**Background**

A consumer brand sells small flying toys in shops and online. It wants a foldable mini camera quadcopter for beginners, who carry it in a pocket and fly it indoors or outside on calm days. A contract toy moulder and assembler will make it.

**Goals**

- Hold its height by itself, and send a live VGA picture to a phone.
- Hover for 6 minutes on a charge. The user changes the battery pack without tools.
- Fold to 90 x 70 x 40 mm at most with the propellers fitted, and fly within 130 x 130 mm.
- Weigh 50 g at most, ready to fly.
- Give full thrust of at least 1.5 times the weight.
- An open arm bears 10 mN·m toward folding before it lets go.
- Any one foot takes a 5 N landing load without damage.
- Control and picture reach 30 m in the open.

**Constraints**

- 200,000 a year, at an ex-works cost of no more than 11 US dollars.
- The maker's moulds may have two side actions at most. Nothing is soldered inside the craft on the final line.
- The pack charges outside the craft on the brand's present USB lead, for one 3.7 V lithium cell. The lead has two 1.0 mm pins, 2.54 mm apart and 3.3 mm long, in a keyed shroud 5.3 x 2.7 mm inside and 3.5 mm deep, with 0.5 mm walls.
- The pack must not connect the wrong way round, in the craft or on the lead.
- The pack must pass IEC 62133-2.
- Use at 0 to 40 °C, in dry rooms and damp summer air.

---

**A disc that outgrows the pocket**

Hover power at a given thrust falls as the disc grows. A fixed frame inside 90 x 70 mm can carry four discs of 35 mm at most, half the width each. A 45 mm disc needs 35/45 of that power, so the fixed frame's rotors would draw about 29 % more and lose the flight time. The arms therefore fold.

Open, each arm stands 60° off the long axis and puts its rotor 19 mm from its pivot. The rotors lie 70 x 71 mm apart, and the discs span 115 x 116 mm. The arms swing 120° on upright axes until they lie beside the body, the front pair backward and the rear pair forward. The shafts on one side are then 13 mm apart, and about 2.7 mm stays between the ends of the two pods, so the arms can hardly be longer. The body narrows at the waist to take the pods. With the blades turned by hand to 30° off the body, the craft measures about 76 x 62 x 32 mm.

**Lift from four small motors**

I take 45 g as the mass. Four motors at 2.8 g and a cell of 9.3 g make 20.5 g, which leaves 24.5 g for mouldings, boards and screws. Each rotor then lifts 11.3 g in hover.

Brushless motors would be more efficient, but each needs a three-phase controller, and the cost aim rules them out. Brushed coreless motors need one transistor and one diode each. A 7 x 16 mm motor should lift about 20 g at full power, or 80/45 = 1.8 times the weight. A 6 mm can of the same length has 0.73 of the volume. If its thrust falls in proportion, it gives 59 g, below the 68 g that the brief asks of a 45 g craft.

The drive is direct: 0.5 mN·m at 22,000 rpm is 1.2 W at the shaft in hover, with a peak of 1.1 mN·m. The motor's own bushes carry the shaft. The propeller's 0.75 mm bore is pressed on the 0.8 mm shaft.

**A pack through the tail**

A pack that drops in from below needs a door. With a case 21.2 mm wide in a body about 30 mm wide, that door would leave strips of only 2 to 4 mm of belly. I slide the pack in from the tail instead, so the belly stays in one piece as its floor and no door is needed.

The cell is a 41 x 16 x 6.5 mm pouch of 400 mAh. Hover takes about 3.6 A, or 13.4 W, so 0.4/3.6 h gives 6.7 minutes. A 37 mm cell of 360 mAh would save 0.9 g, but it would last 6.2 minutes only if it were emptied, with no reserve for an early cut-off. The longer cell takes up 4 mm that the case has free behind it. At 25C it can give 10 A, but the pack's connector is rated 9 A. At full power the four motors take 8 A at 3.7 V, but 4 x 2.3 = 9.2 A on a full cell, so the controller limits the throttle there to keep the pack within 9 A. A cut-off board with a 10 A fuse travels in the pack, so the pack is protected on the lead too. The header in the craft has the lead's pins and shroud, and one socket serves both.

The latch is a tongue of the pack's own case with a 0.55 mm barb, caught behind a bar of the upper shell. PA6 swells in damp air. Over the 44 mm from end stop to barb, 0.8 % is 0.35 mm, so the barb has 0.4 mm of play. Lasting damp can swell PA6 by more than the 0.9 % that this allows, so the play must be set again from measured swelling. The pins enter the socket by 3.0 mm, and 2.6 mm remains when that play is taken up.

If the pack is upside down, its 9.6 mm hood meets the belly's edge, because the fingernail notch there is only 8 mm wide. It stops about 4.4 mm short of home, before the pins reach the socket.

**Hinges that close the body**

Each arm turns on a 3.4 mm boss of the lower shell, between a lower and an upper lug. The pivot screw pulls the upper lug onto the boss, not onto the arm. The gap is 4.02 mm and the arm 3.8 mm high, so it stays free. These four screws also join the shells, and a cone on each boss centres the upper lug.

The detent is a tongue cut in the arm's top, 3.1 mm wide and 4.4 mm from root to bump. It tapers, and bends like a strip 0.83 mm thick. Leaving its dimple bends it 0.55 mm. In moist PA6 at 1,000 MPa the force is 1,000 x 3.1 x 0.83³ / (4 x 4.4³) x 0.55 = 2.9 N. On a 45° flank with friction of 0.25 that becomes 4.8 N, and at 2.8 mm radius about 13 mN·m. Each dimple lies 3° past its stop, so the tongue presses the arm home.

**A foot that lands alone**

The foot sits under the motor, 19 mm from the pivot. The arm is split level, which lets the motor and leads be laid in before it is closed. The lower half is solid, 5.8 x 1.7 mm. Its weakest section is at the first pair of pin holes: 5 x 10.4 / ((5.8 - 2 x 1.06) x 1.7² / 6) = 29 MPa, with no help from the upper half. Moist PA6 yields at about 40 MPa. Four press pins and a snap loop make the halves work together.

**Mouldings for 200,000 a year**

At this volume all housings are injection moulded. The shells, canopy, trim and camera cover are ABS, which is stiff and holds its size. The arms and pack case are PA6, because their springs and snaps bend by a few per cent. The propellers are PP. One pair of arm moulds serves all four corners, which saves tools and sorting.

Walls are about 1 mm in the body and down to 0.6 mm round the motors, with draft on the deeper ones. The lower shell needs one slide, for the tunnel under its roof. The pack's lower half needs two, for its snap windows. The other housings open straight.

**Boards, leads and air**

The flight board lies above the tunnel on three screws. It carries the controller, inertial sensor, 2.4 GHz radio and a barometer for holding height. A ring of open-cell foam keeps propeller wash and light off the barometer. The camera and its Wi-Fi board sit in the nose. Both radios have quarter-wave wire antennas.

Motor leads run down the hollow arm, past the hub on the waist side, and through a slot that grips them. Folding therefore slackens them. They end in plugs rated 2.5 A, for 2.3 A on a full cell, so nothing is soldered in the craft. All four plugs have the same pin-out.

**Building and opening it**

1. Close each motor in its arm.
2. Lower the camera and Wi-Fi board into the nose.
3. Set the arms on their bosses and press their leads into the slots.
4. Lower the upper shell, with its trim, over the standing plugs, and drive the pivot screws.
5. Screw down the flight board and push in five plugs from above.
6. Fit the canopy with four screws from below.
7. Slide in the pack, check the rotors' directions, and press on the propellers.

Four screws, reached with the pack out, open the canopy for service.

**Check against the brief**

- Folded size: met, 76 x 62 x 32 mm with the blades parked. Flying size: met, 115 x 116 mm.
- Mass: 45 g by estimate, to be weighed.
- Hover time: to be tested. The 6.7 minutes use the whole capacity. 6 minutes at 3.6 A take 0.36 Ah, or 90 % of it, so a tenth remains for an early cut-off. A cold or worn cell gives less and may still miss the target.
- Thrust of 1.8 times the weight: to be tested.
- Height hold, picture and 30 m range: to be tested.
- Arm detent: about 13 mN·m against 10 at room temperature, to be tested in moist parts. Below 1,000 x 10/13 = 770 MPa it misses, and moist PA6 is likely to be softer than that at 40 °C, so the tongue must be made thicker. The arm gives by up to about 8° before it lets go, because the bump rests on a flank. Dry nylon will feel two to three times as stiff.
- 5 N on a foot: the lower beam bears it at room temperature, with 29 MPa against 40. The lower yield at 40 °C has still to be checked. The end of the detent slit and the upper shell's plug notch have inside corners that may crack first, so this is to be tested by dropping.
- Pack change without tools: a fingernail pulls the lip, but the force isn't shown. It has to be measured in dry nylon, and the barb's rear ramp eased if it is too high.
- Fit to the lead: met in size, 5.1 x 2.5 mm in a shroud of 5.3 x 2.7 mm. The brand has yet to confirm the key's shape and the polarity.
- Reversed pack: blocked in the craft, but missed on the lead. There only two small bevels resist, and a firm push may force them, so this is to be tested. A lithium cell charged backwards can catch fire, so before release the protection board must also cut off a reversed charger, at some added cost. The circuit for this, and its room on the 18.6 x 7 mm board, have to be worked out. The model does not yet have this cut-off.
- IEC 62133-2, temperature and damp: to be tested. Some parts on the Wi-Fi and protection boards run hot. Their temperatures, and that of the cell beside them, must be worked out for 40 °C.
- Side actions and soldering: met.
- Cost: not costed. Brushed motors, direct drive, shared arm moulds and pivot screws that also close the body serve it.

I accept steep shut-offs in the moulds, and gates on the arms' eyes close to the hinge's stop walls. The sharp inside corners stay open: the ends of the detent slits must be rounded before the moulds are cut. The first mouldings must be examined at all these places.

design.py (build123d, millimetres) builds the pieces and their assembly, and ends with product, the parts list, where each made piece names the folder of its shop programs. Its other words: bodies: what moves as one, the first standing still; joins: how the copies of a body hold; joints: a tree, each at 0 in the pose drawn; after: joints that move first; holds_by: the pair that keeps a setting, or hand, or load; stops: copies that meet at the end of a range; followers: pushed along until they touch; cables: drawn only; order: each copy with the way it comes from, and how far; show: about six seconds of the product at work; set: formed after fitting; comes_out: pulls right out; limbs: a latch, tab or flap that bends as part of its piece; yearly: how many are made in a year; spec: the ratings, loads, sizes and flows of such a product; drives: what moves each axis; balances: it walks, flies, swims or balances. Part 1 of 2:

FILE: design.py
"""Palm-sized folding camera quadcopter."""

import math
from functools import cache

from build123d import *


# ---- Skeleton. Shells, arms and battery are drawn at their heights above the floor.
PIVOT_X, PIVOT_Y = 25.5, 19
ARM_LENGTH, ARM_ANGLE, FOLD = 19, 60, 120
CORNERS = {"front left": (-1, -1), "front right": (-1, 1), "rear left": (1, -1), "rear right": (1, 1)}
BLADE_ANGLE = {"front left": -7, "front right": 62, "rear left": -35, "rear right": 29}
BATTERY_OUT = 30
WALL, HULL, GAP = 1, 1.1, 0.1  # HULL: the walls of belly, nose and cartridge
DRAFT, LEAST_DRAFT = 1, 0.55
BEYOND = 40  # where a cut runs out of the body
BELLY, SEAM, LEDGE, DECK = 8.7, 19.4, 23.2, 25.3
FLOOR = BELLY + HULL

# ---- Body. Outlines are right halves from nose to tail, as (x, y, corner radius).
NOSE = [(-38, 7, 2.5), (-31, 14.2, 4)]
SHOULDER = (-8.4, 14.8, 1.9)
WAIST_X, WAIST_Z, WAIST_END = -5.2, 21.9, 4
TAIL = [(WAIST_X, 12.6, 0.8), (7.5, 12.9, 8), (14.5, 15.1, 8), (35.9, 12.8, 3), (37.5, 4, 20)]
BODY = [*NOSE, SHOULDER, *TAIL]
BELLY_LEAN, BELLY_ROUND, DECK_LEAN = 0.35, 1.4, 0.3
TUNNEL_HALF, END_STOP_Y = 10.8, 7.5
RAIL_T, RAIL_TOP, RAIL_RISE_X, RAIL_POCKET = 0.9, 12.3, 9, (12.5, 26)  # the rails are low in front and full height behind
ROOF_FRONT, ROOF_BACK = 16, 29  # the tunnel's roof, on which the rear motors' leads lie
NAIL_NOTCH_X, NAIL_NOTCH_HALF = 30.5, 4  # in the belly, ahead of the battery's lip; narrower than the hood, so it stops a cartridge that is upside down
DOWEL, DOWEL_D, DOWEL_H, RIB_T = (3, 11.5), 1.1, 1.8, 1.3  # two dowels pilot the upper shell
LEAD_SLOT, FRONT_SLOT, REAR_SLOT = 1.1, (-16.5, 12.85, 17.7), (18.5, 7.6)  # each slot grips a motor's two leads
BELLY_VENT_XS, BELLY_VENT = (-6, -1, 4, 9, 14), (12, 1.8)
CHIN_VENT_YS, CHIN_VENT_X, CHIN_VENT = (-5.4, -2.7, 0, 2.7, 5.4), -22.1, (7, 1.2)
COLUMN, COLUMN_D, COLUMN_WELL_D = (-31.3, 8.4), 5.7, 3.5
COLUMN_WEB = [(-1.9, -1.9), (1.9, 1.9), (-2, 5.8), (-5.8, 2)]
NOTCH_X, NOTCH_HALF = 33.9, 5
DECK_PLAN = [(16.4, 10.1, 0), (19, 11.2, 3), (32.1, 9.5, 2.2), (32.7, 3, 20)]
TRAY_END, WELL_END = ROOF_FRONT - 2 * GAP, 23.2
TRAY_WINDOW, LINK_WINDOW = (-17.5, 10.8, 4.8), (-30.2, -24.6, 4.4)  # from x, to x, half width
PLUG_NOTCH = (-15.2, -10, 9.3)  # from x, to x, from y: it passes over a front motor's upright plug
CATCH_X, CATCH_PLAY = 31.5, 0.05
CATCH_SLACK = 0.4  # behind the battery's barb, so that it still drops in when the nylon case has swollen
CATCH_LEAD_IN = 0.5  # on the catch bar's rear edge, which leads the latch's tip under the bar

# ---- Hinge lugs, as (along the open arm, toward the waist, corner radius) from the pivot.
LUG = [(-10.5, 5.3, 0), (1.9, 5.1, 1.6), (4.6, 2.5, 2), (4.8, -1.5, 4), (3.7, -4, 1.6), (-5, -6.6, 0)]
LUG_BOTTOM, LUG_GAP_LOW, LUG_GAP_HIGH, LUG_BROW, LUG_TOP = 16.5, 17.68, 21.7, 22.7, 23.7  # the arm lies on the lower lug
LUG_BEVEL, LUG_ROOT_Y = 1.1, 12.2
STOP_POST_X, PASSAGE_X, PASSAGE_Y = 20.3, 26.5, 10.6
STOP_RELIEF = 0.7  # above the seam, where the leads run, the post stands clear of the folded arm
PIVOT_D, PIVOT_BORE, LEAD_IN = 3.4, 3.7, 0.3
SPIGOT_H, SPIGOT_CONE, SPIGOT_PLAY = 0.4, 30, 0.03  # each pivot boss ends in a cone that centres the upper lug
SCREW_D, SCREW_HEAD_D, SCREW_HEAD_H = 1.7, 3.2, 1.4  # pan-head tapping screws, 1.7
PILOT_D, CLEAR_D, BOSS_D = 1.35, 1.9, 3.4
RECESS = [(-0.95, SCREW_HEAD_H), (-0.3, 0.4), (0.3, 0.4), (0.95, SCREW_HEAD_H)]  # cross recess, size 00
SEAT_D, SEAT_Z, SCREW_ROOM = 4, 22.9, 0.55
SHORT_SCREW, LONG_SCREW = 5, 6  # each engages two diameters or more

# ---- Canopy: the outline of its foot, the brow at which its facets end, and its crown.
CANOPY = [*NOSE, SHOULDER, (-3.9, 11.9, 0.8), (28.6, 8.1, 2.6)]
CANOPY_LEAN, FACET_DROP, ABOVE = 0.2, 1.7, 32  # ABOVE: a height clear of the crown
BROW = [(-35.8, 6.1), (-30.2, 13), (-8.5, 13.9), (-4.2, 10.3), (26.1, 6.5)]
CROWN = [(-41, 25.2), (-29, 27.8), (-17, 29), (-5, 29.4), (7, 29.1), (19, 28.3), (31, 26.9)]  # (x, z) on the centre line
CROWN_R, CROWN_HALF = 48, 17
BUTTON_X, BUTTON_R, BUTTON_ROOT, BUTTON_NECK, SLIT = 8.2, 3.5, 14.7, 2, 0.5
BUTTON_POST_D = 1.6
SYMBOL_R, SYMBOL_LINE, SYMBOL_DEPTH = 2.4, 0.4, 0.12
VENT_YS, VENT_X, VENT = (-3.75, -1.25, 1.25, 3.75), 27.2, (1.5, 0.9)
EYE, EYE_SIZE = (-36.2, 3.2), (2.2, 3.4)  # light slits in the nose
TAIL_SCREW_AT, TAIL_BOSS_Z, ACCESS_D = (24.2, 4), 22, 3.8  # driven through the belly, with the battery out

# ---- Tail trim
TRIM_FOOT = [(4.2, 10.8, 0), (14.4, 14.8, 6), (35.7, 12.5, 2.7), (37.2, 4, 20)]
TRIM_RIDGE = [(14.6, 8.9, 0), (19, 10.9, 3), (31.8, 9.2, 2), (32.4, 3, 20)]
TRIM_EDGE, TRIM_TIP = 24.2, 5.6
TRIM_PEGS, TRIM_PEG_D = [(13.6, 12.1), (33.8, 9.3)], 1.3
STAKE_D, STAKE_H = 2.4, 0.6  # their heat-staked heads

# ---- Arm, along x from its pivot
ARM_HALF, ARM_LOW, ARM_HIGH, ARM_WALL, ARM_ROUND = 2.9, 17.7, 21.5, 0.8, 0.4
ARM_ROOF, HUB_OUT, HUB_DIP = 0.95, 4.9, 20  # the hub rises from the lower half to the roof, and dips under the tongue
ARM_WALL_START, ARM_WALL_NOSE = 3.2, 0.7  # the leads leave between the hub and the rounded end of a wall
ARM_PINS, ARM_PIN_D, ARM_PIN_TIGHT = [(8.6, 1.75), (11.8, 1.75)], 1.1, 0.04  # four pins make one beam of the halves
TONGUE_HALF, TONGUE_ROOT = 1.55, 7.2
TONGUE_TIP_T, BUMP_AT, BUMP_D, BUMP_H = 0.55, 2.8, 0.3, 0.75
DETENT_LEAD = 3  # each dimple lies so many degrees past its stop, so the bump rides on its flank and presses the arm home
CAP_D, CAP_TOP, CAP_HOLE_D = 8.7, 25.6, 5
SLEEVE_D, SLEEVE_LOW, COLLAR_LOW = 8.5, 5.4, 17.8
RIB_X, RIB_HALF = 13.8, 1.7
CHANNEL_X, CHANNEL_HALF = 14.6, 0.8  # the leads' channel
POD_SLOTS, POD_SLOT, POD_SLOT_TOP, POD_SLOT_IN = 3, 1.6, 12.4, 2.7
COLLAR_TOP, COLLAR_X = 18.9, 15.8  # the halves meet along the beam; the cap stands clear of the collar
LOOP_LOW, LOOP_BAR, LOOP_ROOT, LOOP_TOP, LOOP_NOTCH = 15.9, 16.7, 22.4, 24, 2.4
LOOP_IN, LOOP_T, LOOP_HALF, BARB = 4.4, 0.7, 1.1, 0.7
FOOT_D = 2.5
GATE_FLAT = 0.2  # at the back of each eye, so that the gate's scar clears the hinge's stop wall

# ---- Motor: 716 coreless, can 7 x 16, shaft 0.8 x 5
MOTOR_D, MOTOR_LENGTH, MOTOR_CAP, SHAFT_D, SHAFT_OUT = 7, 16, 0.4, 0.8, 5
MOTOR_Z = CAP_TOP - ARM_WALL - MOTOR_LENGTH
MOTOR_SEAT = MOTOR_Z - 0.7  # the cap sets the motor's height; its seat leaves room for one of up to 16.7
MOTOR_BORE, CAP_CONE = 7.15, 0.24  # a cone in the cap centres the motor's top
CRUSH_ANGLES, CRUSH_D, CRUSH_TIGHT, CRUSH_LENGTH = (60, 152, 208, 300), 0.7, 0.2, 2.8  # ribs that grip its foot and its head, tight on the diameter

# ---- Propeller, from the underside of its hub
PROP_Z, PROP_R, HUB_D, HUB_H, HUB_BORE, HUB_BORE_DEPTH = 26.2, 22.5, 3.2, 5.8, 0.75, 3.6
BLADE_PLAN = [(1, 1.1), (4, 2.05), (8, 2.85), (12, 3.15), (16, 2.9), (19, 2.3), (21.4, 1.35)]  # (radius, half width)
BLADE_ROWS = [(0, 3.5, 37, 1.05), (6, 3.6, 29, 0.95), (12, 3.7, 22, 0.87), (18, 3.8, 18, 0.82), (24, 3.9, 15, 0.78)]  # (radius, height, pitch, thickness)
BLADE_SPAN, BLADE_CAMBER, BLADE_EDGE = 3.6, 0.3, 0.6

# ---- Battery cartridge, drawn pushed home
PACK_FRONT, PACK_NOSE = -13, (1.2, 0.7)  # with its lead-in, long and high
PACK_HALF = 10.6
PACK_MID_WALL = PACK_HALF - 0.6
PACK = [(PACK_FRONT, PACK_HALF, 1.4), (36.6, PACK_HALF, 1.4), (37.6, 3, 20)]
PACK_LOW, PACK_SEAM, PACK_HIGH = 9.9, 14.6, 19.2
PACK_SLOT_XS, PACK_SLOT = [25.9 - 5.2 * k for k in range(6)], (11.6, 2.3)
PANEL_END, PANEL_HALF, PANEL_DEPTH = 27.5, 6.1, 0.1  # the slots lie in a sunk panel
TAB_XS, TAB_LENGTH, TAB_BARB = (-1, 26.7), 8.4, 0.45
TAB_WINDOW = (4, 15.9, 17.4)  # length, from z, to z
SNAP_PLAY = 0.15  # behind each barb, so that it still drops in when the halves are 0.1 off
HOOD_FRONT, HOOD_BACK, HOOD_HALF, HOOD_TOP = 32.6, 37.4, 4.8, 22.6
LATCH_TIP, LATCH_ROOT, LATCH_HALF, LATCH_BARB = 29.6, 36.3, 3, 0.55
LATCH_T, LATCH_TIP_T = 0.85, 0.65  # it tapers from its root
CATCH_Z = HOOD_TOP + CATCH_PLAY
GRIP_HALF, GRIP_BACK, GRIP_T, GRIP_H = 3.5, 37.4, 1.2, 1.5  # the lip hangs below the case
HEEL_X, HEEL_Y, HEEL_H = (31.5, 33, 35.5), (7.2, 8.8), 0.2  # two heels make up for the draft of the tunnel's floor
CELL, CELL_X, CELL_RIB_Y = (41, 16, 6.5), -6.2, 5.5  # pouch cell 651641, with 0.6 to swell into
GUARD, GUARD_X, GUARD_RIB_Y = (18.6, 7), -9.2, 8.5  # protection board
SOCKET, PIN_PITCH, PIN_D, PIN_LENGTH, PIN_HOLE_D = (3.7, 5.1, 2.5), 2.54, 1, 3.3, 1.1  # battery connector with 1.0 banana pins
SOCKET_KEY, SHROUD_T, SHROUD_LENGTH, SHROUD_PLAY = 0.8, 0.5, 3.5, 0.4  # two bevels key it in the shroud of the header or of the charging lead

# ---- Electronics
BOARD_T, BOARD_Z = 0.8, 23.7
BOARD = [(-24.5, 10, 1), (-6, 10, 5), (16, 7.9, 1)]
BOARD_SCREWS, BOARD_PEG, BOARD_PEG_D, BOARD_SEAT_D = [(-21.8, 7.7), (-21.8, -7.7), (13.6, 0)], (4.5, 6.7), 1.2, 2.2
HEADER_FRONT, HEADER_BACK, HEADER_HALF, HEADER_PIN_X = -17.4, -13.2, 2.8, -15.3
JACK_DEPTH, JACK_H, JACK_PITCH = 4.5, 1.4, 1.2  # Molex Pico-EZmate 78171: its plug is pushed in from above
PLUG_IN, PLUG_LOW, PLUG_HIGH, PLUG_TIGHT = 3.9, 0.35, 1.55, 0.01
JACKS = {"front left": (-15.2, -9.7, 270), "front right": (-15.2, 9.7, 90), "rear left": (15.7, -5, 0), "rear right": (15.7, 5, 0)}  # mouth x, y, facing
LINK_JACK = (-24.2, 0, 180)
SWITCH, SWITCH_H = (4.2, 3.2, 1.8), 2.5  # PTS810
BARO_AT, FOAM, FOAM_WINDOW, FOAM_SQUEEZE = (-10.2, -4.8), (5.6, 5.4, 2), (3, 2.6), 0.5
FOAM_Z = BOARD_Z + BOARD_T - FOAM_SQUEEZE
WIFI = [(-7.8, 4.8, 1), (-6, 6.4, 1), (-6, 11, 1), (7.8, 11, 1)]
WIFI_X, TAPE, TAPE_X, TAPE_SQUEEZE = -22.1, (3, 10, 1), 5.3, 0.3
RADIO_ANTENNA, WIFI_ANTENNA, CELL_TAB_Y, CELL_LAND_Z = (1.5, 7.4), (-0.2, -9.6), 3.6, 13
LINK_PADS = [(-4.8, 6 + 1.3 * k) for k in range(4)]
FLEX_MOUTH_X, FLEX_IN, FLEX_NECK = 1.55, 3, 6  # the flex socket's mouth on the Wi-Fi board, and how deep the flex goes in
LENS_Z, CAMERA_X, CAMERA_SIDE, CAMERA_T, LENS_D, LENS_LENGTH = 14.9, -35.4, 8, 3, 6, 3.1
COVER_HALF, COVER_LOW, COVER_FRONT, COVER_FLANGE = 4.7, 10.7, -38.1, -36.5
BEZEL_D, BEZEL_H, COVER_LAP = 8.2, 0.6, 0.6
WIRE_D = 0.6  # AWG 28

UPRIGHT = (Align.CENTER, Align.CENTER, Align.MIN)


# ---- Outlines and drafted features


def lean(height, degrees=DRAFT):
    return abs(height) * math.tan(math.radians(degrees))


def whole(half):
    """A right half outline and its mirror image."""
    return [*half, *((p[0], -p[1], *p[2:]) for p in reversed(half))]


def pair(x, y):
    return [(x, y), (x, -y)]


def oblong(x0, x1, y0, y1, r=0):
    return [(x0, y0, r), (x1, y0, r), (x1, y1, r), (x0, y1, r)]


def on_line(a, b, x):
    return (x, a[1] + (b[1] - a[1]) * (x - a[0]) / (b[0] - a[0]), 0)


def flanks(x0, x1):
    """The strip between the canopy's two rear flanks."""
    return whole([on_line(*CANOPY[-2:], x0), on_line(*CANOPY[-2:], x1)])


def inset(points, by):
    """The outline with every side moved inward; its corners stay concentric."""
    corners = [Vector(p[0], p[1]) for p in points]
    hand = math.copysign(1, sum(a.cross(b).Z for a, b in zip(corners, corners[1:] + corners[:1])))
    moved = []
    for k, here in enumerate(corners):
        u, v = (here - corners[k - 1]).normalized(), (corners[(k + 1) % len(corners)] - here).normalized()
        to = here + Vector(-u.Y - v.Y, u.X + v.X) * (hand * by / (1 + u.dot(v)))
        r = points[k][2] if len(points[k]) > 2 else 0
        moved.append((to.X, to.Y, r and max(r - by * hand * math.copysign(1, u.cross(v).Z), 0.15)))
    return moved


def plan(points, z=0, by=0, plane=Plane.XY):
    """The sketch of an outline with rounded corners at height z, moved inward by so much."""
    points, runs = inset(points, by), []
    corners = [Vector(x, y, z) for x, y, _ in points]
    for k, here in enumerate(corners):
        u, v = (corners[k - 1] - here).normalized(), (corners[(k + 1) % len(corners)] - here).normalized()
        r, half = points[k][2], math.radians(u.get_angle(v)) / 2
        runs.append([here + u * (r / math.tan(half)), here + (u + v).normalized() * (r / math.sin(half) - r), here + v * (r / math.tan(half))] if r else [here])
    edges = []
    for run, following in zip(runs, runs[1:] + runs[:1]):
        edges += [Edge.make_three_point_arc(*run)] if len(run) > 1 else []
        edges.append(Edge.make_line(run[-1], following[0]))
    return plane * Face(Wire(edges))


def prism(points, z0, z1, in0=0, in1=0, mode=Mode.ADD, plane=Plane.XY):
    """An outline raised from z0 to z1, moved inward by in0 at one end and in1 at the other."""
    if in0 == in1:
        return extrude(plan(points, z0, in0, plane), z1 - z0, dir=plane.z_dir, mode=mode)
    return loft([plan(points, z0, in0, plane), plan(points, z1, in1, plane)], ruled=True, mode=mode)


def across(profile, y0, y1, mode=Mode.ADD):
    """A side profile of (x, z) points, drawn across from y0 to y1."""
    return prism(profile, -y0, -y1, mode=mode, plane=Plane.XZ)


def posts(places, d, z_wide, z_narrow, draft=DRAFT, mode=Mode.ADD):
    """Round posts, or cored holes, of diameter d at z_narrow, which widen toward z_wide."""
    ends = sorted([(z_narrow, d / 2), (z_wide, d / 2 + lean(z_wide - z_narrow, draft))])
    with Locations(*((x, y, ends[0][0]) for x, y in places)):
        if draft:
            Cone(ends[0][1], ends[1][1], ends[1][0] - ends[0][0], align=UPRIGHT, mode=mode)
        else:
            Cylinder(d / 2, ends[1][0] - ends[0][0], align=UPRIGHT, mode=mode)


def level(part, z):
    """The outer edges of a part's largest flat face at height z."""
    return part.faces().filter_by(Plane.XY).filter_by_position(Axis.Z, z - 0.01, z + 0.01).sort_by(SortBy.AREA)[-1].outer_wire().edges()


def on_arm(points, corner, swing=0):
    """Points (along the arm, toward the waist, ...) from a corner's pivot, in the body's coordinates."""
    c, s = math.cos(math.radians(ARM_ANGLE + swing)), math.sin(math.radians(ARM_ANGLE + swing))
    return [(corner[0] * (PIVOT_X + a * c - b * s), corner[1] * (PIVOT_Y + a * s + b * c), *rest) for a, b, *rest in points]


PIVOTS = [(sx * PIVOT_X, sy * PIVOT_Y) for sx, sy in CORNERS.values()]


def fork_plan(corner, inner=PASSAGE_Y, relief=0):
    """The room between two lugs: a wall stops the open arm, a post the folded one, and the leads pass in between."""
    play = ARM_HALF + 0.02
    post = PIVOT_Y - play - relief
    rest = [(PASSAGE_X, inner), (STOP_POST_X, inner), (STOP_POST_X, post), (PIVOT_X - 11, post), (PIVOT_X - 11, PIVOT_Y + 8)]
    return on_arm([(8, -play), (-3, -play)], corner) + [(corner[0] * x, corner[1] * y) for x, y in rest]


# ---- Lower shell


def lower_body(by=0):
    """The belly's skin, or the room inside it."""
    with BuildPart() as p:
        prism(whole(BODY), BELLY + by, SEAM, BELLY_LEAN * (1 - by / (SEAM - BELLY)) + by, by)
        fillet(level(p, BELLY + by), BELLY_ROUND - by)
    return p.part


def shell_openings():
    """The four forks, and the notch for the camera cover."""
    with BuildPart() as p:
        for corner in CORNERS.values():
            prism(fork_plan(corner, TUNNEL_HALF + RAIL_T + GAP), LUG_GAP_LOW, SEAM)
        prism(oblong(-BEYOND, COVER_FLANGE + 0.3, -COVER_HALF - GAP, COVER_HALF + GAP), COVER_LOW - GAP, SEAM, 0, -lean(SEAM - COVER_LOW, LEAST_DRAFT))
    return p.part


TUNNEL = [(-TUNNEL_HALF, FLOOR), (TUNNEL_HALF, FLOOR), *((side * (TUNNEL_HALF + lean(SEAM - FLOOR, LEAST_DRAFT)), SEAM) for side in (1, -1))]


def tunnel_mouth(end=BEYOND):
    """The battery tunnel under and behind its roof; it widens toward the tail."""
    with BuildPart() as p:
        prism(TUNNEL, ROOF_FRONT, end, 0, -lean(end - ROOF_FRONT, LEAST_DRAFT), plane=Plane.YZ)
    return p.part


def belly_openings():
    """Vents, the holes for the tail screws' driver, and the notch for the fingernail."""
    with BuildPart() as p:
        with BuildSketch(Plane.XY.offset(BELLY)):
            with Locations(*((x, 0) for x in BELLY_VENT_XS)):
                SlotOverall(*BELLY_VENT, rotation=90)
            with Locations(*((CHIN_VENT_X, y) for y in CHIN_VENT_YS)):
                SlotOverall(*CHIN_VENT)
            with Locations(*pair(*TAIL_SCREW_AT)):
                Circle(ACCESS_D / 2)
        extrude(amount=HULL)
        prism(oblong(NAIL_NOTCH_X, BEYOND + 3, -NAIL_NOTCH_HALF, NAIL_NOTCH_HALF, 3), BELLY, FLOOR)
    return p.part


def rib(x0, x1, y0, y1, top):
    """A drafted rib that stands on the belly."""
    prism(oblong(x0, x1, y0, y1), BELLY, top, 0, lean(top - BELLY, LEAST_DRAFT))


@cache
def make_lower_shell():
    rail, (slot_x, slot_y, slot_z) = TUNNEL_HALF + RAIL_T, FRONT_SLOT
    with BuildPart() as p:
        add(lower_body())
        for corner in CORNERS.values():
            with BuildPart(mode=Mode.PRIVATE) as lug:
                prism(on_arm(LUG, corner), LUG_BOTTOM, SEAM, lean(SEAM - LUG_BOTTOM, 3), 0)
                fillet(level(lug, LUG_BOTTOM), 0.5)
            add(lug.part)
        add(lower_body(HULL), mode=Mode.SUBTRACT)
        with BuildPart(mode=Mode.PRIVATE) as ribs:
            for side in (1, -1):
                # an unbroken rail guides the battery from the mouth to its end stop
                inner = side * (TUNNEL_HALF - 0.5)
                rib(PACK_FRONT - 0.5, RAIL_RISE_X + 1, inner, side * (rail + GAP), RAIL_TOP)
                rib(RAIL_RISE_X + 1, BEYOND, inner, side * (rail + lean(SEAM - BELLY, LEAST_DRAFT)), SEAM)
                for x0, x1 in ((RAIL_RISE_X, RAIL_POCKET[0]), (RAIL_POCKET[1], BEYOND), (DOWEL[0] - RIB_T / 2 - GAP, DOWEL[0] + RIB_T / 2 + GAP)):
                    rib(x0, x1, inner, side * BEYOND, SEAM)
            prism(TUNNEL, PACK_FRONT - 1, ROOF_FRONT, mode=Mode.SUBTRACT, plane=Plane.YZ)
            for side in (1, -1):
                prism(oblong(PACK_FRONT - HULL - 0.1, PACK_FRONT, side * END_STOP_Y, side * BEYOND), BELLY, PACK_SEAM, -0.01, lean(PACK_SEAM - BELLY, LEAST_DRAFT))
                # the front motor's leads are pressed in between a post and the wall
                post = slot_y - LEAD_SLOT / 2
                rib(slot_x - RIB_T / 2, slot_x + RIB_T / 2, side * (post - HULL), side * BEYOND, slot_z)
                prism(oblong(slot_x - WALL / 2, slot_x + WALL / 2, side * (post - RAIL_T), side * post), slot_z, SEAM - GAP)
                # a web ties each screw column to the wall
                prism([(COLUMN[0] + x, side * (COLUMN[1] + y)) for x, y in COLUMN_WEB], BELLY, SEAM, 0.3, 0.3 + lean(SEAM - BELLY))
                # two ribs behind the camera squeeze its foam, which comes down their ramps; the flex passes between them
                face = CAMERA_X + CAMERA_T + TAPE[2] - TAPE_SQUEEZE
                rib(face - 0.05, face + RIB_T, side * (FLEX_NECK / 2 + GAP), side * (COLUMN[1] - 1), SEAM - 1)
                across([(face - 0.2, LENS_Z + 1), (face + 0.5, SEAM - 1), (face - 0.2, SEAM - 1)], side * FLEX_NECK / 2, side * (COLUMN[1] - 1), Mode.SUBTRACT)
            posts(pair(*COLUMN), COLUMN_D, BELLY, SEAM, 0.6)
            add(lower_body(HULL / 2), mode=Mode.INTERSECT)
        add(ribs.part)
        add(shell_openings(), mode=Mode.SUBTRACT)
        # the roof keeps the rear motors' leads out of the tunnel; two posts on each side grip them
        prism(oblong(ROOF_FRONT, ROOF_BACK, -rail, rail), SEAM, SEAM + WALL)
        for x, y in pair(*REAR_SLOT):
            for way in (1, -1):
                prism(oblong(x + way * LEAD_SLOT / 2, x + way * (LEAD_SLOT / 2 + WALL), y - 0.7, y + 0.7, 0.3), SEAM + WALL, LEDGE - WALL - 2 * GAP)
        posts(pair(*TAIL_SCREW_AT), ACCESS_D, SEAM + WALL, SEAM, 0, Mode.SUBTRACT)
        add(tunnel_mouth(), mode=Mode.SUBTRACT)
        # pivot bosses: the screw draws the upper lug onto them, so the arm stays free
        posts(PIVOTS, PIVOT_D, LUG_GAP_LOW, LUG_GAP_HIGH, 0.6)
        posts(PIVOTS, PIVOT_D - 2 * lean(SPIGOT_H, SPIGOT_CONE), LUG_GAP_HIGH, LUG_GAP_HIGH + SPIGOT_H, SPIGOT_CONE)
        posts(PIVOTS, PILOT_D, LUG_GAP_HIGH + SPIGOT_H, SEAT_Z - SHORT_SCREW - SCREW_ROOM, 0.5, Mode.SUBTRACT)
        posts(pair(*DOWEL), DOWEL_D, SEAM, SEAM + DOWEL_H - 0.5, 0)
        posts(pair(*DOWEL), DOWEL_D - 2 * lean(0.5, 25), SEAM + DOWEL_H - 0.5, SEAM + DOWEL_H, 25)
        posts(pair(*COLUMN), COLUMN_WELL_D, BELLY, SEAM - WALL, 0.6, Mode.SUBTRACT)
        posts(pair(*COLUMN), CLEAR_D, SEAM, SEAM - WALL, 0, Mode.SUBTRACT)
        add(belly_openings(), mode=Mode.SUBTRACT)
    return p.part


# ---- Upper shell


def upper_lug(corner, grow=0):
    with BuildPart() as p:
        points = on_arm(LUG, corner)
        slant = lean(LUG_BROW - SEAM, 3)
        loft([plan(points, SEAM, -grow), plan(points, LUG_BROW + grow, slant - grow), plan(points, LUG_TOP + grow, slant + LUG_BEVEL - grow)], ruled=True)
        prism(oblong(-BEYOND, BEYOND, -LUG_ROOT_Y + grow, LUG_ROOT_Y - grow), SEAM - 1, DECK, mode=Mode.SUBTRACT)
    return p.part


def ledge_profile(back=0):
    """In side view, all that lies under the ledge on which the canopy stands."""
    return [(WAIST_X - back, SEAM - 1), (WAIST_X - back, WAIST_Z), (WAIST_END, LEDGE), (BEYOND, LEDGE), (BEYOND, SEAM - 1)]


def tail_hollow():
    """The room under the rear deck, round the tray's walls and beside the latch notch."""
    with BuildPart() as p:
        prism(whole(BODY), SEAM, LEDGE - WALL, WALL, WALL + DECK_LEAN * 0.75)
        prism(oblong(-BEYOND, WAIST_END + 2, -BEYOND, BEYOND), SEAM, LEDGE, mode=Mode.SUBTRACT)
        prism(flanks(0, TRAY_END), SEAM, LEDGE, mode=Mode.SUBTRACT)
        prism(oblong(CATCH_X, BEYOND, -NOTCH_HALF - WALL, NOTCH_HALF + WALL), SEAM, LEDGE, mode=Mode.SUBTRACT)
    return p.part


def latch_way():
    """The way of the battery's hood under the catch bar, and the pocket in which its barb rises."""
    bar_end = DECK_PLAN[-1][0] + 0.05
    front = LATCH_TIP - 0.2
    lead_in = [(bar_end - CATCH_LEAD_IN, CATCH_Z), (bar_end, CATCH_Z + CATCH_LEAD_IN)]
    profile = [(front, SEAM - 1), (front, DECK - WALL), (CATCH_X, DECK - WALL), (CATCH_X, CATCH_Z), *lead_in, (bar_end, LEDGE + 0.2), (BEYOND, LEDGE + 0.2), (BEYOND, SEAM - 1)]
    with BuildPart() as p:
        across(profile, -NOTCH_HALF, NOTCH_HALF)
    return p.part


@cache
def make_upper_shell():
    with BuildPart() as p:
        prism(whole(BODY), SEAM, LEDGE, 0, DECK_LEAN)
        across(ledge_profile(), -BEYOND, BEYOND, Mode.INTERSECT)
        # the tray lies inside the canopy's skirt
        prism(whole(CANOPY), SEAM, SEAM + WALL, WALL + GAP, WALL + GAP)
        with BuildPart(mode=Mode.PRIVATE) as deck:
            prism(whole(DECK_PLAN), LEDGE, DECK, 0, 0.05)
            prism(whole(CANOPY), LEDGE, DECK, 0, -0.02, Mode.SUBTRACT)
        add(deck.part)
        for corner in CORNERS.values():
            with BuildPart(mode=Mode.PRIVATE) as lug:
                add(upper_lug(corner))
                if corner[0] > 0:
                    prism(whole(TRIM_FOOT), LEDGE, DECK, -GAP, -GAP, Mode.SUBTRACT)
            add(lug.part)
        prism(flanks(SHOULDER[0], WELL_END + WALL), SEAM + WALL, DECK, WALL + GAP, WALL + GAP - 0.06, Mode.SUBTRACT)
        add(tail_hollow(), mode=Mode.SUBTRACT)
        add(latch_way(), mode=Mode.SUBTRACT)
        for corner in CORNERS.values():
            prism(fork_plan(corner, relief=STOP_RELIEF), SEAM - 1, LUG_GAP_HIGH, mode=Mode.SUBTRACT)
            # detents for the open and the folded arm
            posts([on_arm([(BUMP_AT, 0)], corner, swing)[0] for swing in (-DETENT_LEAD, FOLD + DETENT_LEAD)], BUMP_D, ARM_HIGH, ARM_HIGH + BUMP_H, 45, Mode.SUBTRACT)
        # sockets for the pivot bosses and the dowels
        posts(PIVOTS, PIVOT_D - 2 * lean(SPIGOT_H, SPIGOT_CONE) + 2 * SPIGOT_PLAY, LUG_GAP_HIGH, LUG_GAP_HIGH + SPIGOT_H, SPIGOT_CONE, Mode.SUBTRACT)
        posts(pair(*DOWEL), DOWEL_D + 2 * GAP, SEAM, SEAM + DOWEL_H + LEAD_IN, mode=Mode.SUBTRACT)
        posts(PIVOTS, CLEAR_D, LUG_TOP, LUG_GAP_HIGH, 0, Mode.SUBTRACT)
        posts(PIVOTS, SEAT_D, LUG_TOP + 0.1, SEAT_Z, 3, Mode.SUBTRACT)
        # windows for the battery header, the Wi-Fi link's plug and the front motors' plugs
        for x0, x1, half in (TRAY_WINDOW, LINK_WINDOW):
            prism(oblong(x0, x1, -half, half, 1), SEAM, SEAM + WALL, mode=Mode.SUBTRACT)
        for side in (1, -1):
            prism(oblong(*PLUG_NOTCH[:2], side * PLUG_NOTCH[2], side * BEYOND, 0.5), SEAM, SEAM + WALL, mode=Mode.SUBTRACT)
        posts(pair(*COLUMN), CLEAR_D, SEAM + WALL, SEAM, 0, Mode.SUBTRACT)
        # the flight board is screwed down at both ends, and two pegs locate it; a rib backs its battery header
        posts(BOARD_SCREWS, BOSS_D, SEAM + WALL, BOARD_Z)
        posts(BOARD_SCREWS, PILOT_D, BOARD_Z, SEAM, 0.5, Mode.SUBTRACT)
        posts(pair(*BOARD_PEG), BOARD_SEAT_D, SEAM + WALL, BOARD_Z)
        posts(pair(*BOARD_PEG), BOARD_PEG_D - 2 * GAP, BOARD_Z, BOARD_Z + BOARD_T + 0.4, 2)
        prism(oblong(TRAY_WINDOW[0] - WALL, TRAY_WINDOW[0], -HEADER_HALF, HEADER_HALF), PACK_SEAM + 1.5, SEAM, 0.06, 0)
        # cups for the canopy's rear bosses, and holes for the trim's pegs
        posts(pair(*TAIL_SCREW_AT), ACCESS_D + 2 * WALL, LEDGE - WALL, TAIL_BOSS_Z - WALL)
        posts(pair(*TAIL_SCREW_AT), ACCESS_D, LEDGE, TAIL_BOSS_Z, mode=Mode.SUBTRACT)
        posts(pair(*TAIL_SCREW_AT), CLEAR_D, TAIL_BOSS_Z, TAIL_BOSS_Z - WALL, 0, Mode.SUBTRACT)
        posts(whole(TRIM_PEGS), TRIM_PEG_D + 2 * GAP, LEDGE, LEDGE - WALL, 0, Mode.SUBTRACT)
    return p.part


# ---- Canopy


def crown_z(x, y=0):
    a, b = next((a, b) for a, b in zip(CROWN, CROWN[1:]) if x <= b[0])
    return on_line(a, b, x)[1] - y * y / (2 * CROWN_R)


@cache
def crown(down=0):
    """All that lies under the canopy's doubly curved top."""
    drop = CROWN_HALF**2 / (2 * CROWN_R)
    with BuildPart() as p:
        for x, z in CROWN:
            with BuildSketch(Plane.YZ.offset(x)):
                with BuildLine():
                    arc = ThreePointArc((-CROWN_HALF, z - down - drop), (0, z - down), (CROWN_HALF, z - down - drop))
                    Polyline(arc @ 1, (CROWN_HALF, SEAM - 2), (-CROWN_HALF, SEAM - 2), arc @ 0)
                make_face()
        loft()
    return p.part


def hoop(points, heights, reach):
    """A closed line through corners at their own heights, each corner blended over its reach."""
    corners, edges, ends = [Vector(p[0], p[1], z) for p, z in zip(points, heights)], [], []
    for k, here in enumerate(corners):
        ends.append([here + (corners[(k + step) % len(corners)] - here).normalized() * reach[k] for step in (-1, 1)])
    for k, here in enumerate(corners):
        edges += [Edge.make_bezier(ends[k][0], here, ends[k][1]), Edge.make_line(ends[k][1], ends[(k + 1) % len(corners)][0])]
    return Wire(edges)


@cache
def canopy_body(by=0):
    """The canopy's skin, or the room inside it: a skirt, a sloping facet all round, and the crown."""
    foot, brow = whole(CANOPY), whole(BROW)
    crease = inset(foot, CANOPY_LEAN)
    brow_z = [crown_z(x, y) for x, y in brow]
    beyond = [(b[0] + 0.4 * (b[0] - c[0]), b[1] + 0.4 * (b[1] - c[1])) for b, c in zip(brow, crease)]
    reach = [max(r - by, 0.5) * k for (_, _, r), k in zip(foot, (0.45, 0.4, 0.35, 0.5, 1, 1, 0.5, 0.35, 0.4, 0.45))]
    sink = 0.42 * by
    hoops = [
        hoop(inset(foot, by), [SEAM - by] * len(foot), reach),
        hoop(inset(crease, by), [z - FACET_DROP - sink for z in brow_z], reach),
        hoop(inset(beyond, by), [z + 0.4 * FACET_DROP - sink for z in brow_z], [0.5 * r for r in reach]),
        hoop(inset(beyond, by), [ABOVE] * len(foot), [0.5 * r for r in reach]),
    ]
    with BuildPart() as p:
        add(Solid.make_loft(hoops, ruled=True))
        add(crown(by), mode=Mode.INTERSECT)
    return p.part


def canopy_vents():
    """Four vents in the tail's facet and two eyes in the nose's; the lamps glow through them."""
    with BuildPart() as p:
        for places, size in (([(VENT_X, y) for y in VENT_YS], VENT), (pair(*EYE), EYE_SIZE)):
            with BuildSketch(Plane.XY.offset(crown_z(places[0][0]) - FACET_DROP - 0.6)):
                with Locations(*places):
                    RectangleRounded(*size, 0.35)
            extrude(amount=4)
    return p.part


@cache
def make_canopy():
    with BuildPart() as p:
        add(canopy_body())
        add(canopy_body(WALL), mode=Mode.SUBTRACT)
        across(ledge_profile(GAP), -BEYOND, BEYOND, Mode.SUBTRACT)
        for side in (1, -1):
            add(upper_lug((-1, side), GAP), mode=Mode.SUBTRACT)
        with BuildPart(mode=Mode.PRIVATE) as inside:
            posts(pair(*COLUMN), BOSS_D, ABOVE, SEAM + WALL)
            posts(pair(*TAIL_SCREW_AT), BOSS_D, ABOVE, TAIL_BOSS_Z)
            posts([(BUTTON_X, 0)], BUTTON_POST_D, ABOVE, BOARD_Z + BOARD_T + SWITCH_H + GAP)
            # a hood over the barometer; the foam on its rim seals to the board, and the sensor breathes through the foam
            frame = oblong(BARO_AT[0] - FOAM[0] / 2, BARO_AT[0] + FOAM[0] / 2, BARO_AT[1] - FOAM[1] / 2, BARO_AT[1] + FOAM[1] / 2, 1.5)
            prism(frame, FOAM_Z + FOAM[2], ABOVE, 0.3, 0.3 - lean(ABOVE - FOAM_Z))
            prism(frame, FOAM_Z + FOAM[2], ABOVE, WALL, WALL + lean(ABOVE - FOAM_Z), Mode.SUBTRACT)
            add(crown(WALL / 2), mode=Mode.INTERSECT)
        add(inside.part)
        posts(pair(*TAIL_SCREW_AT), PILOT_D, TAIL_BOSS_Z, TAIL_BOSS_Z - WALL + SHORT_SCREW + SCREW_ROOM, 0.5, Mode.SUBTRACT)
        posts(pair(*COLUMN), PILOT_D, SEAM + WALL, SEAM - WALL + LONG_SCREW + SCREW_ROOM, 0.5, Mode.SUBTRACT)
        # the keyhole slit round the power button
        with BuildSketch(Plane.XY.offset(crown_z(BUTTON_X) - 2)):
            for grow, mode in ((SLIT, Mode.ADD), (0, Mode.SUBTRACT)):
                with Locations((BUTTON_X, 0)):
                    Circle(BUTTON_R + grow, mode=mode)
                    Rectangle(BUTTON_ROOT - BUTTON_X, 2 * (BUTTON_NECK + grow), align=(Align.MIN, Align.CENTER), mode=mode)
        extrude(amount=3, mode=Mode.SUBTRACT)
        add(canopy_vents(), mode=Mode.SUBTRACT)
        # the moulded power symbol
        with BuildPart(mode=Mode.PRIVATE) as symbol:
            with BuildSketch(Plane.XY.offset(crown_z(BUTTON_X) - 1)):
                with Locations((BUTTON_X, 0)):
                    Circle(SYMBOL_R + SYMBOL_LINE / 2)
                    Circle(SYMBOL_R - SYMBOL_LINE / 2, mode=Mode.SUBTRACT)
                    Rectangle(3, 2.6, align=(Align.MAX, Align.CENTER), mode=Mode.SUBTRACT)
                with Locations((BUTTON_X - 1.7, 0)):
                    Rectangle(2, SYMBOL_LINE)
            extrude(amount=2)
            add(crown(SYMBOL_DEPTH), mode=Mode.SUBTRACT)
        add(symbol.part, mode=Mode.SUBTRACT)
    return p.part


def tail_trim(peg_length):
    with BuildPart() as p:
        loft([plan(whole(TRIM_FOOT), LEDGE), plan(whole(TRIM_FOOT), TRIM_EDGE, 0.1), plan(whole(TRIM_RIDGE), DECK + 0.1)], ruled=True)
        prism(whole(DECK_PLAN), LEDGE, DECK + 1, -GAP, -GAP, Mode.SUBTRACT)
        prism(whole(CANOPY), LEDGE, DECK + 1, -0.02, -0.02, Mode.SUBTRACT)
        prism(oblong(NOTCH_X, BEYOND, -NOTCH_HALF, NOTCH_HALF), LEDGE, DECK + 1, mode=Mode.SUBTRACT)
        prism(oblong(0, TRIM_TIP, -BEYOND, BEYOND), LEDGE, DECK + 1, mode=Mode.SUBTRACT)
        posts(whole(TRIM_PEGS), TRIM_PEG_D, LEDGE, LEDGE - peg_length, 0)
    return p.part


@cache
def make_tail_trim():
    """As fitted: its pegs are heat-staked under the deck."""
    with BuildPart() as p:
        add(tail_trim(WALL))
        posts(whole(TRIM_PEGS), STAKE_D, LEDGE - WALL, LEDGE - WALL - STAKE_H, 0)
    return p.part


@cache
def make_camera_cover():
    """A panel with a bezel that fills the notch in the nose; its flange leans as the wall does, and two cheeks hold the camera."""
    low, high = FLOOR + 0.3, SEAM - 0.05
    wall = [(NOSE[0][0] + HULL + BELLY_LEAN * (SEAM - z) / (SEAM - BELLY) + 0.01, z) for z in (high, low)]
    with BuildPart() as p:
        prism(oblong(-COVER_HALF, COVER_HALF, COVER_LOW, high), COVER_FRONT, COVER_FLANGE, plane=Plane.YZ)
        across([*wall, (CAMERA_X, low), (CAMERA_X, high)], -COVER_HALF - COVER_LAP, COVER_HALF + COVER_LAP)
        for side in (1, -1):
            prism(oblong(side * (CAMERA_SIDE / 2 + GAP / 2), side * (COVER_HALF + COVER_LAP - GAP), low + GAP, high - GAP), CAMERA_X, CAMERA_X + CAMERA_T - GAP, 0, 0.04, plane=Plane.YZ)
        with Locations(Plane.YZ.offset(COVER_FRONT - BEZEL_H) * Pos(0, LENS_Z)):
            Cone(BEZEL_D / 2 - 0.2, BEZEL_D / 2, BEZEL_H, align=UPRIGHT)
            Cone(LENS_D / 2 + GAP, LENS_D / 2 + 2 * GAP, CAMERA_X - COVER_FRONT + BEZEL_H, align=UPRIGHT, mode=Mode.SUBTRACT)
    return p.part


# ---- Arms: two halves, the same at all four corners

POD = [(ARM_LENGTH, 0)]


def beam(z_face):
    """Half the arm's beam, with its eye round the pivot."""
    with BuildPart() as p:
        with BuildSketch(Plane.XY.offset(SEAM)):
            Circle(ARM_HALF)
            Rectangle(ARM_LENGTH, 2 * ARM_HALF, align=(Align.MIN, Align.CENTER))
            with Locations((GATE_FLAT - ARM_HALF, 0)):
                Rectangle(ARM_HALF, 2 * ARM_HALF, align=(Align.MAX, Align.CENTER), mode=Mode.SUBTRACT)
        extrude(amount=z_face - SEAM)
        fillet(level(p, z_face), ARM_ROUND)
        posts([(0, 0)], PIVOT_BORE, SEAM, z_face, 0, Mode.SUBTRACT)
    return p.part


def arm_duct():
    """The leads' way under the roof of the upper half; it is open all round the hub."""
    inner = ARM_HALF - ARM_WALL
    with BuildPart() as p:
        prism(whole([(-4, 4, 0), (ARM_WALL_START, 4, 0), (ARM_WALL_START, inner, ARM_WALL_NOSE), (RIB_X, inner, 0), (RIB_X, CHANNEL_HALF, 0), (ARM_LENGTH, CHANNEL_HALF, 0)]), SEAM, ARM_HIGH - ARM_ROOF)
    return p.part


def crush_ribs(z_root, z_end):
    """Four ribs that grip the motor, each with a lead-in at its free end."""
    out = (MOTOR_D - CRUSH_TIGHT + CRUSH_D) / 2
    places = [(ARM_LENGTH + out * math.cos(math.radians(a)), out * math.sin(math.radians(a))) for a in CRUSH_ANGLES]
    posts(places, CRUSH_D, z_root, z_end, 0)
    posts(places, CRUSH_D - 2 * lean(1, 15), z_end, z_end + math.copysign(1, z_end - z_root), 15)


@cache
def make_arm_top():
    root, inner, reach = ARM_LENGTH + MOTOR_BORE / 2, ARM_LENGTH + LOOP_IN, ARM_LENGTH + LOOP_IN + LOOP_T
    with BuildPart() as p:
        with BuildPart(mode=Mode.PRIVATE) as cap:
            posts(POD, CAP_D - 2 * lean(CAP_TOP - SEAM, 0.6), SEAM, CAP_TOP, 0.6)
            prism(oblong(RIB_X, ARM_LENGTH, -RIB_HALF - 0.5, RIB_HALF + 0.5, 1.2), SEAM, CAP_TOP, 0, lean(CAP_TOP - SEAM, 2))
            chamfer(level(cap, CAP_TOP), 0.3)
        add(cap.part)
        add(beam(ARM_HIGH))
        # the snap loop that hangs over the sleeve's barb; a notch behind it frees its legs
        prism(oblong(ARM_LENGTH, reach, -LOOP_NOTCH, LOOP_NOTCH), SEAM, LOOP_ROOT, -lean(LOOP_ROOT - SEAM), 0, Mode.SUBTRACT)
        leg = [(root, LOOP_ROOT), (inner - 0.05, LOOP_ROOT), (inner + 0.03, LOOP_LOW), (reach, LOOP_LOW), (reach + 0.05, SEAM), (reach - 0.05, LOOP_ROOT + 0.3), (root + 0.2, LOOP_TOP), (root, LOOP_TOP)]
        for side in (1, -1):
            across(leg, side * LOOP_HALF, side * (LOOP_HALF + ARM_WALL))
        across([(inner + 0.02, LOOP_BAR), (inner + 0.03, LOOP_LOW), (reach, LOOP_LOW), (reach, LOOP_BAR)], -LOOP_HALF, LOOP_HALF)
        add(arm_duct(), mode=Mode.SUBTRACT)
        posts(whole(ARM_PINS), ARM_PIN_D, ARM_HIGH - ARM_ROOF, ARM_LOW + GAP + LEAD_IN, 0)
        posts(whole(ARM_PINS), ARM_PIN_D - 2 * lean(LEAD_IN, 30), ARM_LOW + GAP + LEAD_IN, ARM_LOW + GAP, 30)
        roof = CAP_TOP - ARM_WALL
        posts(POD, MOTOR_BORE, SEAM, roof - CAP_CONE, 0.6, Mode.SUBTRACT)
        posts(POD, MOTOR_BORE - 2 * CAP_CONE, roof - CAP_CONE, roof, 45, Mode.SUBTRACT)
        posts(POD, CAP_HOLE_D, CAP_TOP, roof, 3, Mode.SUBTRACT)
        crush_ribs(roof, roof - CRUSH_LENGTH / 2)
        # the detent tongue tapers to its bump, which is drawn unbent, into the flank of its dimple
        for side in (1, -1):
            prism(oblong(0, TONGUE_ROOT, side * TONGUE_HALF, side * (TONGUE_HALF + SLIT)), SEAM, ARM_HIGH, mode=Mode.SUBTRACT)
        prism(oblong(0, PIVOT_BORE / 2, -TONGUE_HALF, TONGUE_HALF), SEAM, ARM_HIGH, mode=Mode.SUBTRACT)
        across([(0, SEAM), (TONGUE_ROOT, SEAM), (TONGUE_ROOT, ARM_HIGH - ARM_ROOF), (BUMP_AT, ARM_HIGH - TONGUE_TIP_T), (0, ARM_HIGH - TONGUE_TIP_T)], -TONGUE_HALF, TONGUE_HALF, Mode.SUBTRACT)
        posts([(BUMP_AT, 0)], BUMP_D, ARM_HIGH, ARM_HIGH + BUMP_H, 45)
    return p.part


def pod_slots():
    """Three slots that relieve the motor's seat and cool it; they run out through the sleeve's floor."""
    with BuildPart() as p:
        prism(oblong(ARM_LENGTH + POD_SLOT_IN, ARM_LENGTH + 5, -POD_SLOT / 2, POD_SLOT / 2), SLEEVE_LOW - 1, POD_SLOT_TOP, -lean(POD_SLOT_TOP - SLEEVE_LOW), 0)
    return [p.part.rotate(Axis((ARM_LENGTH, 0, 0), (0, 0, 1)), 360 / POD_SLOTS * k) for k in range(POD_SLOTS)]

@cache
def make_arm_bottom():
    with BuildPart() as p:
        with BuildPart(mode=Mode.PRIVATE) as sleeve:
            posts(POD, SLEEVE_D - 2 * lean(SEAM - SLEEVE_LOW, LEAST_DRAFT), SEAM, SLEEVE_LOW, LEAST_DRAFT)
            fillet(level(sleeve, SLEEVE_LOW), 0.7)
        add(sleeve.part)
        with BuildPart(mode=Mode.PRIVATE) as rib:
            prism(oblong(RIB_X, ARM_LENGTH, -RIB_HALF, RIB_HALF, 1), SLEEVE_LOW, SEAM, lean(SEAM - SLEEVE_LOW, LEAST_DRAFT), 0)
            fillet(level(rib, SLEEVE_LOW), 0.5)
        add(rib.part)
        posts(POD, CAP_D + 0.05, SEAM, COLLAR_LOW)
        add(beam(ARM_LOW))
        # the hub bears on the whole height of the boss, props the upper eye and keeps the leads off the boss
        posts([(0, 0)], HUB_OUT, SEAM, ARM_HIGH - ARM_ROOF, 0)
        prism(oblong(0, HUB_OUT, -TONGUE_HALF - 2 * GAP, TONGUE_HALF + 2 * GAP), HUB_DIP, ARM_HIGH, mode=Mode.SUBTRACT)
        posts([(0, 0)], PIVOT_BORE, ARM_HIGH, SEAM, 0, Mode.SUBTRACT)
        posts([(0, 0)], PIVOT_BORE, ARM_LOW, ARM_LOW + LEAD_IN, 30, Mode.SUBTRACT)
        posts(whole(ARM_PINS), ARM_PIN_D - ARM_PIN_TIGHT, SEAM, ARM_LOW, 0, Mode.SUBTRACT)
        prism(oblong(COLLAR_X, BEYOND, -CAP_D, CAP_D), COLLAR_TOP, SEAM, mode=Mode.SUBTRACT)
        posts(POD, FOOT_D, SLEEVE_LOW, FOOT_D / 2, 2)
        with Locations((ARM_LENGTH, 0, FOOT_D / 2)):
            Sphere(FOOT_D / 2, arc_size2=0, align=(Align.CENTER, Align.CENTER, Align.MAX))
        # the barb for the top's snap loop
        root, tip, catch = ARM_LENGTH + SLEEVE_D / 2 - 0.3, ARM_LENGTH + LOOP_IN + BARB, LOOP_BAR + SNAP_PLAY
        across([(root, catch), (tip, catch), (tip, catch + 0.5), (ARM_LENGTH + SLEEVE_D / 2, COLLAR_TOP), (root, COLLAR_TOP)], GAP - LOOP_HALF, LOOP_HALF - GAP)
        # the motor's seat, the room under it and the channel for its leads
        posts(POD, MOTOR_BORE - GAP, SEAM, MOTOR_SEAT, LEAST_DRAFT, Mode.SUBTRACT)
        posts(POD, MOTOR_BORE, SEAM, COLLAR_TOP - LEAD_IN, 15, Mode.SUBTRACT)
        crush_ribs(MOTOR_SEAT, MOTOR_SEAT + CRUSH_LENGTH)
        posts(POD, MOTOR_D - 1, MOTOR_SEAT, SLEEVE_LOW + WALL, mode=Mode.SUBTRACT)
        prism(oblong(CHANNEL_X, ARM_LENGTH, -CHANNEL_HALF, CHANNEL_HALF), SLEEVE_LOW + WALL, SEAM, lean(SEAM - SLEEVE_LOW, LEAST_DRAFT), 0, Mode.SUBTRACT)
        across([(RIB_X - 1, SEAM), (RIB_X + 0.3, ARM_LOW + WALL), (CHANNEL_X + 0.3, ARM_LOW), (CHANNEL_X + 0.3, SEAM)], 0.05 - CHANNEL_HALF, CHANNEL_HALF - 0.05, Mode.SUBTRACT)
        add(pod_slots(), mode=Mode.SUBTRACT)
    return p.part


# ---- Propellers


def blade_line(row, hand, share):
    """Three points of a blade's section: its middle line (share 0), its top (1) or its underside (-1)."""
    r, height, pitch, thick = row
    rise = hand * BLADE_SPAN * math.tan(math.radians(pitch))
    edge = height - BLADE_CAMBER + share * BLADE_EDGE / 2
    return [(r, -BLADE_SPAN, edge - rise), (r, 0, height + share * thick / 2), (r, BLADE_SPAN, edge + rise)]


def propeller(hand):
    """hand 1 turns anticlockwise seen from above, -1 clockwise."""
    with BuildPart() as blade:
        sections = []
        for row in BLADE_ROWS:
            top, under = blade_line(row, hand, 1), blade_line(row, hand, -1)
            sections.append(Face(Wire([Edge.make_spline(top, parameters=[0, 1, 2]), Edge.make_line(top[2], under[2]), Edge.make_spline(under[::-1], parameters=[0, 1, 2]), Edge.make_line(under[0], top[0])])))
        loft(sections)
        with BuildSketch():
            with BuildLine():
                rim = Spline(*BLADE_PLAN, (PROP_R, 0), *((r, -w) for r, w in reversed(BLADE_PLAN)))
                Line(rim @ 1, rim @ 0)
            make_face()
        extrude(amount=HUB_H + 2, dir=(0, 0, 1), mode=Mode.INTERSECT)
    with BuildPart() as p:
        with BuildSketch(Plane.XZ) as hub:
            r = HUB_D / 2
            Polygon((HUB_BORE / 2 + 0.15, 0), (r - 0.25, 0), (r, 2), (r, 4.8), (r - 0.05, HUB_H), (0.5, HUB_H), (0.4, HUB_H - 0.12), (0, HUB_H - 0.12), (0, HUB_BORE_DEPTH), (HUB_BORE / 2, HUB_BORE_DEPTH), (HUB_BORE / 2, 0.25), align=None)
            fillet(hub.vertices().group_by(Axis.Y)[-1].sort_by(Axis.X)[-1], 0.5)
        revolve(axis=Axis.Z)
        with PolarLocations(0, 2):
            add(blade.part)
    return p.part


@cache
def make_propeller_a():
    return propeller(-1)


@cache
def make_propeller_b():
    return propeller(1)


# ---- Battery cartridge


def socket_window():
    with BuildPart() as p:
        with Locations((PACK_FRONT, 0, PACK_SEAM)):
            Box(3, *(side + 2 * (GAP + SHROUD_T + SHROUD_PLAY) for side in SOCKET[1:]))
    return p.part


def pack_half(z_face):
    """One half of the case, open at the seam, with the window for its socket."""
    inward = math.copysign(HULL, PACK_SEAM - z_face)
    slant = lean(z_face - PACK_SEAM, 0.6)
    with BuildPart() as p:
        prism(whole(PACK), PACK_SEAM, z_face, 0, slant)
        fillet(level(p, z_face), 0.3)
        with BuildPart(mode=Mode.SUBTRACT) as room:
            prism(whole(PACK), PACK_SEAM, z_face + inward, HULL, HULL + slant)
            fillet(level(room, z_face + inward), 0.2)
        across([(PACK_FRONT, z_face), (PACK_FRONT + PACK_NOSE[0], z_face), (PACK_FRONT, z_face + math.copysign(PACK_NOSE[1], inward))], -BEYOND, BEYOND, Mode.SUBTRACT)
        add(socket_window(), mode=Mode.SUBTRACT)
        # ribs that hold the protection board and back the cell
        for side in (1, -1):
            for x in (GUARD_X - GAP - HULL, GUARD_X + BOARD_T + GAP):
                prism(oblong(x, x + HULL, side * GUARD_RIB_Y, side * PACK_MID_WALL), z_face + inward, z_face + 3 * inward)
            prism(oblong(CELL_X + CELL[0] + 2 * GAP, PACK[1][0] - GAP, side * CELL_RIB_Y, side * (CELL_RIB_Y + HULL)), z_face + inward, z_face + 3 * inward)
    return p.part


def tab_recesses():
    """Where the bottom's tabs lie in the top's sides."""
    return [oblong(x - TAB_LENGTH / 2 - GAP, x + TAB_LENGTH / 2 + GAP, side * (PACK_HALF - HULL - GAP / 2), side * (PACK_HALF + WALL)) for x in TAB_XS for side in (1, -1)]


def hood_room():
    """The hollow of the hood and the window under the latch."""
    with BuildPart() as p:
        prism(oblong(LATCH_TIP - 0.1, LATCH_ROOT, HULL - HOOD_HALF, HOOD_HALF - HULL), PACK_SEAM, HOOD_TOP - LATCH_T, -0.07, 0)
        prism(oblong(LATCH_TIP + 0.5, HOOD_FRONT, -HOOD_HALF, HOOD_HALF), PACK_SEAM, PACK_HIGH)
    return p.part


def latch_taper():
    with BuildPart() as p:
        across([(LATCH_TIP, PACK_HIGH), (LATCH_ROOT, PACK_HIGH), (LATCH_ROOT, HOOD_TOP - LATCH_T), (LATCH_TIP, HOOD_TOP - LATCH_TIP_T)], -LATCH_HALF, LATCH_HALF)
    return p.part


@cache
def make_battery_top():
    wall_y = PACK_HALF - HULL - GAP / 2
    with BuildPart() as p:
        add(pack_half(PACK_HIGH))
        for recess in tab_recesses():
            with BuildPart(mode=Mode.PRIVATE) as lining:
                prism(recess, PACK_SEAM, PACK_HIGH - 0.4, -HULL, -HULL - 0.05)
                prism(oblong(-BEYOND, BEYOND, -PACK_MID_WALL, PACK_MID_WALL), PACK_SEAM, PACK_HIGH, mode=Mode.INTERSECT)
            add(lining.part)
            prism(recess, PACK_SEAM, PACK_HIGH, 0, -0.05, Mode.SUBTRACT)
        # a barb in each recess catches in the tab's window
        width, low, high = TAB_WINDOW
        barb = [(-0.2, low + GAP), (0.05, low + GAP), (TAB_BARB, high - SNAP_PLAY - 0.3), (TAB_BARB, high - SNAP_PLAY), (-0.2, high - SNAP_PLAY)]
        for x in TAB_XS:
            for side in (1, -1):
                prism([(side * (wall_y + y), z) for y, z in barb], x - width / 2 + GAP, x + width / 2 - GAP, plane=Plane.YZ)
        with BuildPart(mode=Mode.PRIVATE) as hood:
            prism(oblong(HOOD_FRONT, HOOD_BACK, -HOOD_HALF, HOOD_HALF), PACK_HIGH - 0.4, HOOD_TOP, 0, lean(HOOD_TOP - PACK_HIGH, 0.8))
            chamfer(level(hood, HOOD_TOP).sort_by(Axis.X)[-1], 0.6)
        add(hood.part)
        add(hood_room(), mode=Mode.SUBTRACT)
        # the latch: a tongue of the hood's roof, whose barb has a long ramp in and a steep one out
        under, crest, foot = HOOD_TOP - LATCH_T, HOOD_TOP + LATCH_BARB, CATCH_X - CATCH_SLACK
        across([(LATCH_TIP, under), (HOOD_FRONT + 1, under), (HOOD_FRONT + 1, HOOD_TOP), (foot, HOOD_TOP), (foot - 0.4, crest), (foot - 0.6, crest), (LATCH_TIP, HOOD_TOP)], -LATCH_HALF, LATCH_HALF)
        for side in (1, -1):
            prism(oblong(HOOD_FRONT - 1, LATCH_ROOT, side * LATCH_HALF, side * (HOOD_HALF - HULL)), under - 0.1, HOOD_TOP, mode=Mode.SUBTRACT)
        add(latch_taper(), mode=Mode.SUBTRACT)
        prism(oblong(PACK_FRONT - 1, PANEL_END, -PANEL_HALF, PANEL_HALF, 0.5), PACK_HIGH - PANEL_DEPTH, PACK_HIGH, mode=Mode.SUBTRACT)
        with BuildSketch(Plane.XY.offset(PACK_HIGH)):
            with Locations(*((x, 0) for x in PACK_SLOT_XS)):
                SlotOverall(*PACK_SLOT, rotation=90)
        extrude(amount=-HULL, mode=Mode.SUBTRACT)
    return p.part


@cache
def make_battery_bottom():
    width, low, high = TAB_WINDOW
    with BuildPart() as p:
        add(pack_half(PACK_LOW))
        for side in (1, -1):
            for x in TAB_XS:
                prism(oblong(x - TAB_LENGTH / 2, x + TAB_LENGTH / 2, side * (PACK_HALF - HULL), side * PACK_HALF), PACK_SEAM, PACK_HIGH, 0, lean(PACK_HIGH - PACK_SEAM, 0.52))
                prism(oblong(x - width / 2, x + width / 2, side * (PACK_HALF - HULL), side * BEYOND), low, high, mode=Mode.SUBTRACT)
            across([(HEEL_X[0], PACK_LOW), (HEEL_X[1], PACK_LOW - HEEL_H), (HEEL_X[2], PACK_LOW - HEEL_H), (HEEL_X[2], PACK_LOW)], side * HEEL_Y[0], side * HEEL_Y[1])
        # the lip: a fingernail in the belly's notch hooks its front face
        with BuildPart(mode=Mode.PRIVATE) as lip:
            prism(oblong(GRIP_BACK - GRIP_T, GRIP_BACK, -GRIP_HALF, GRIP_HALF, 0.5), PACK_LOW - GRIP_H, PACK_LOW + HULL / 2)
            fillet(level(lip, PACK_LOW - GRIP_H), 0.2)
        add(lip.part)
    return p.part


# ---- Boards and foam


@cache
def make_flight_board():
    with BuildPart() as p:
        prism(whole(BOARD), 0, BOARD_T)
        posts(BOARD_SCREWS, CLEAR_D, BOARD_T, 0, 0, Mode.SUBTRACT)
        posts(pair(*BOARD_PEG), BOARD_PEG_D + GAP, BOARD_T, 0, 0, Mode.SUBTRACT)
        posts(pair(HEADER_PIN_X, PIN_PITCH / 2), PIN_HOLE_D, BOARD_T, 0, 0, Mode.SUBTRACT)
    return p.part


@cache
def make_wifi_board():
    with BuildPart() as p:
        prism(whole(WIFI), 0, BOARD_T)
    return p.part
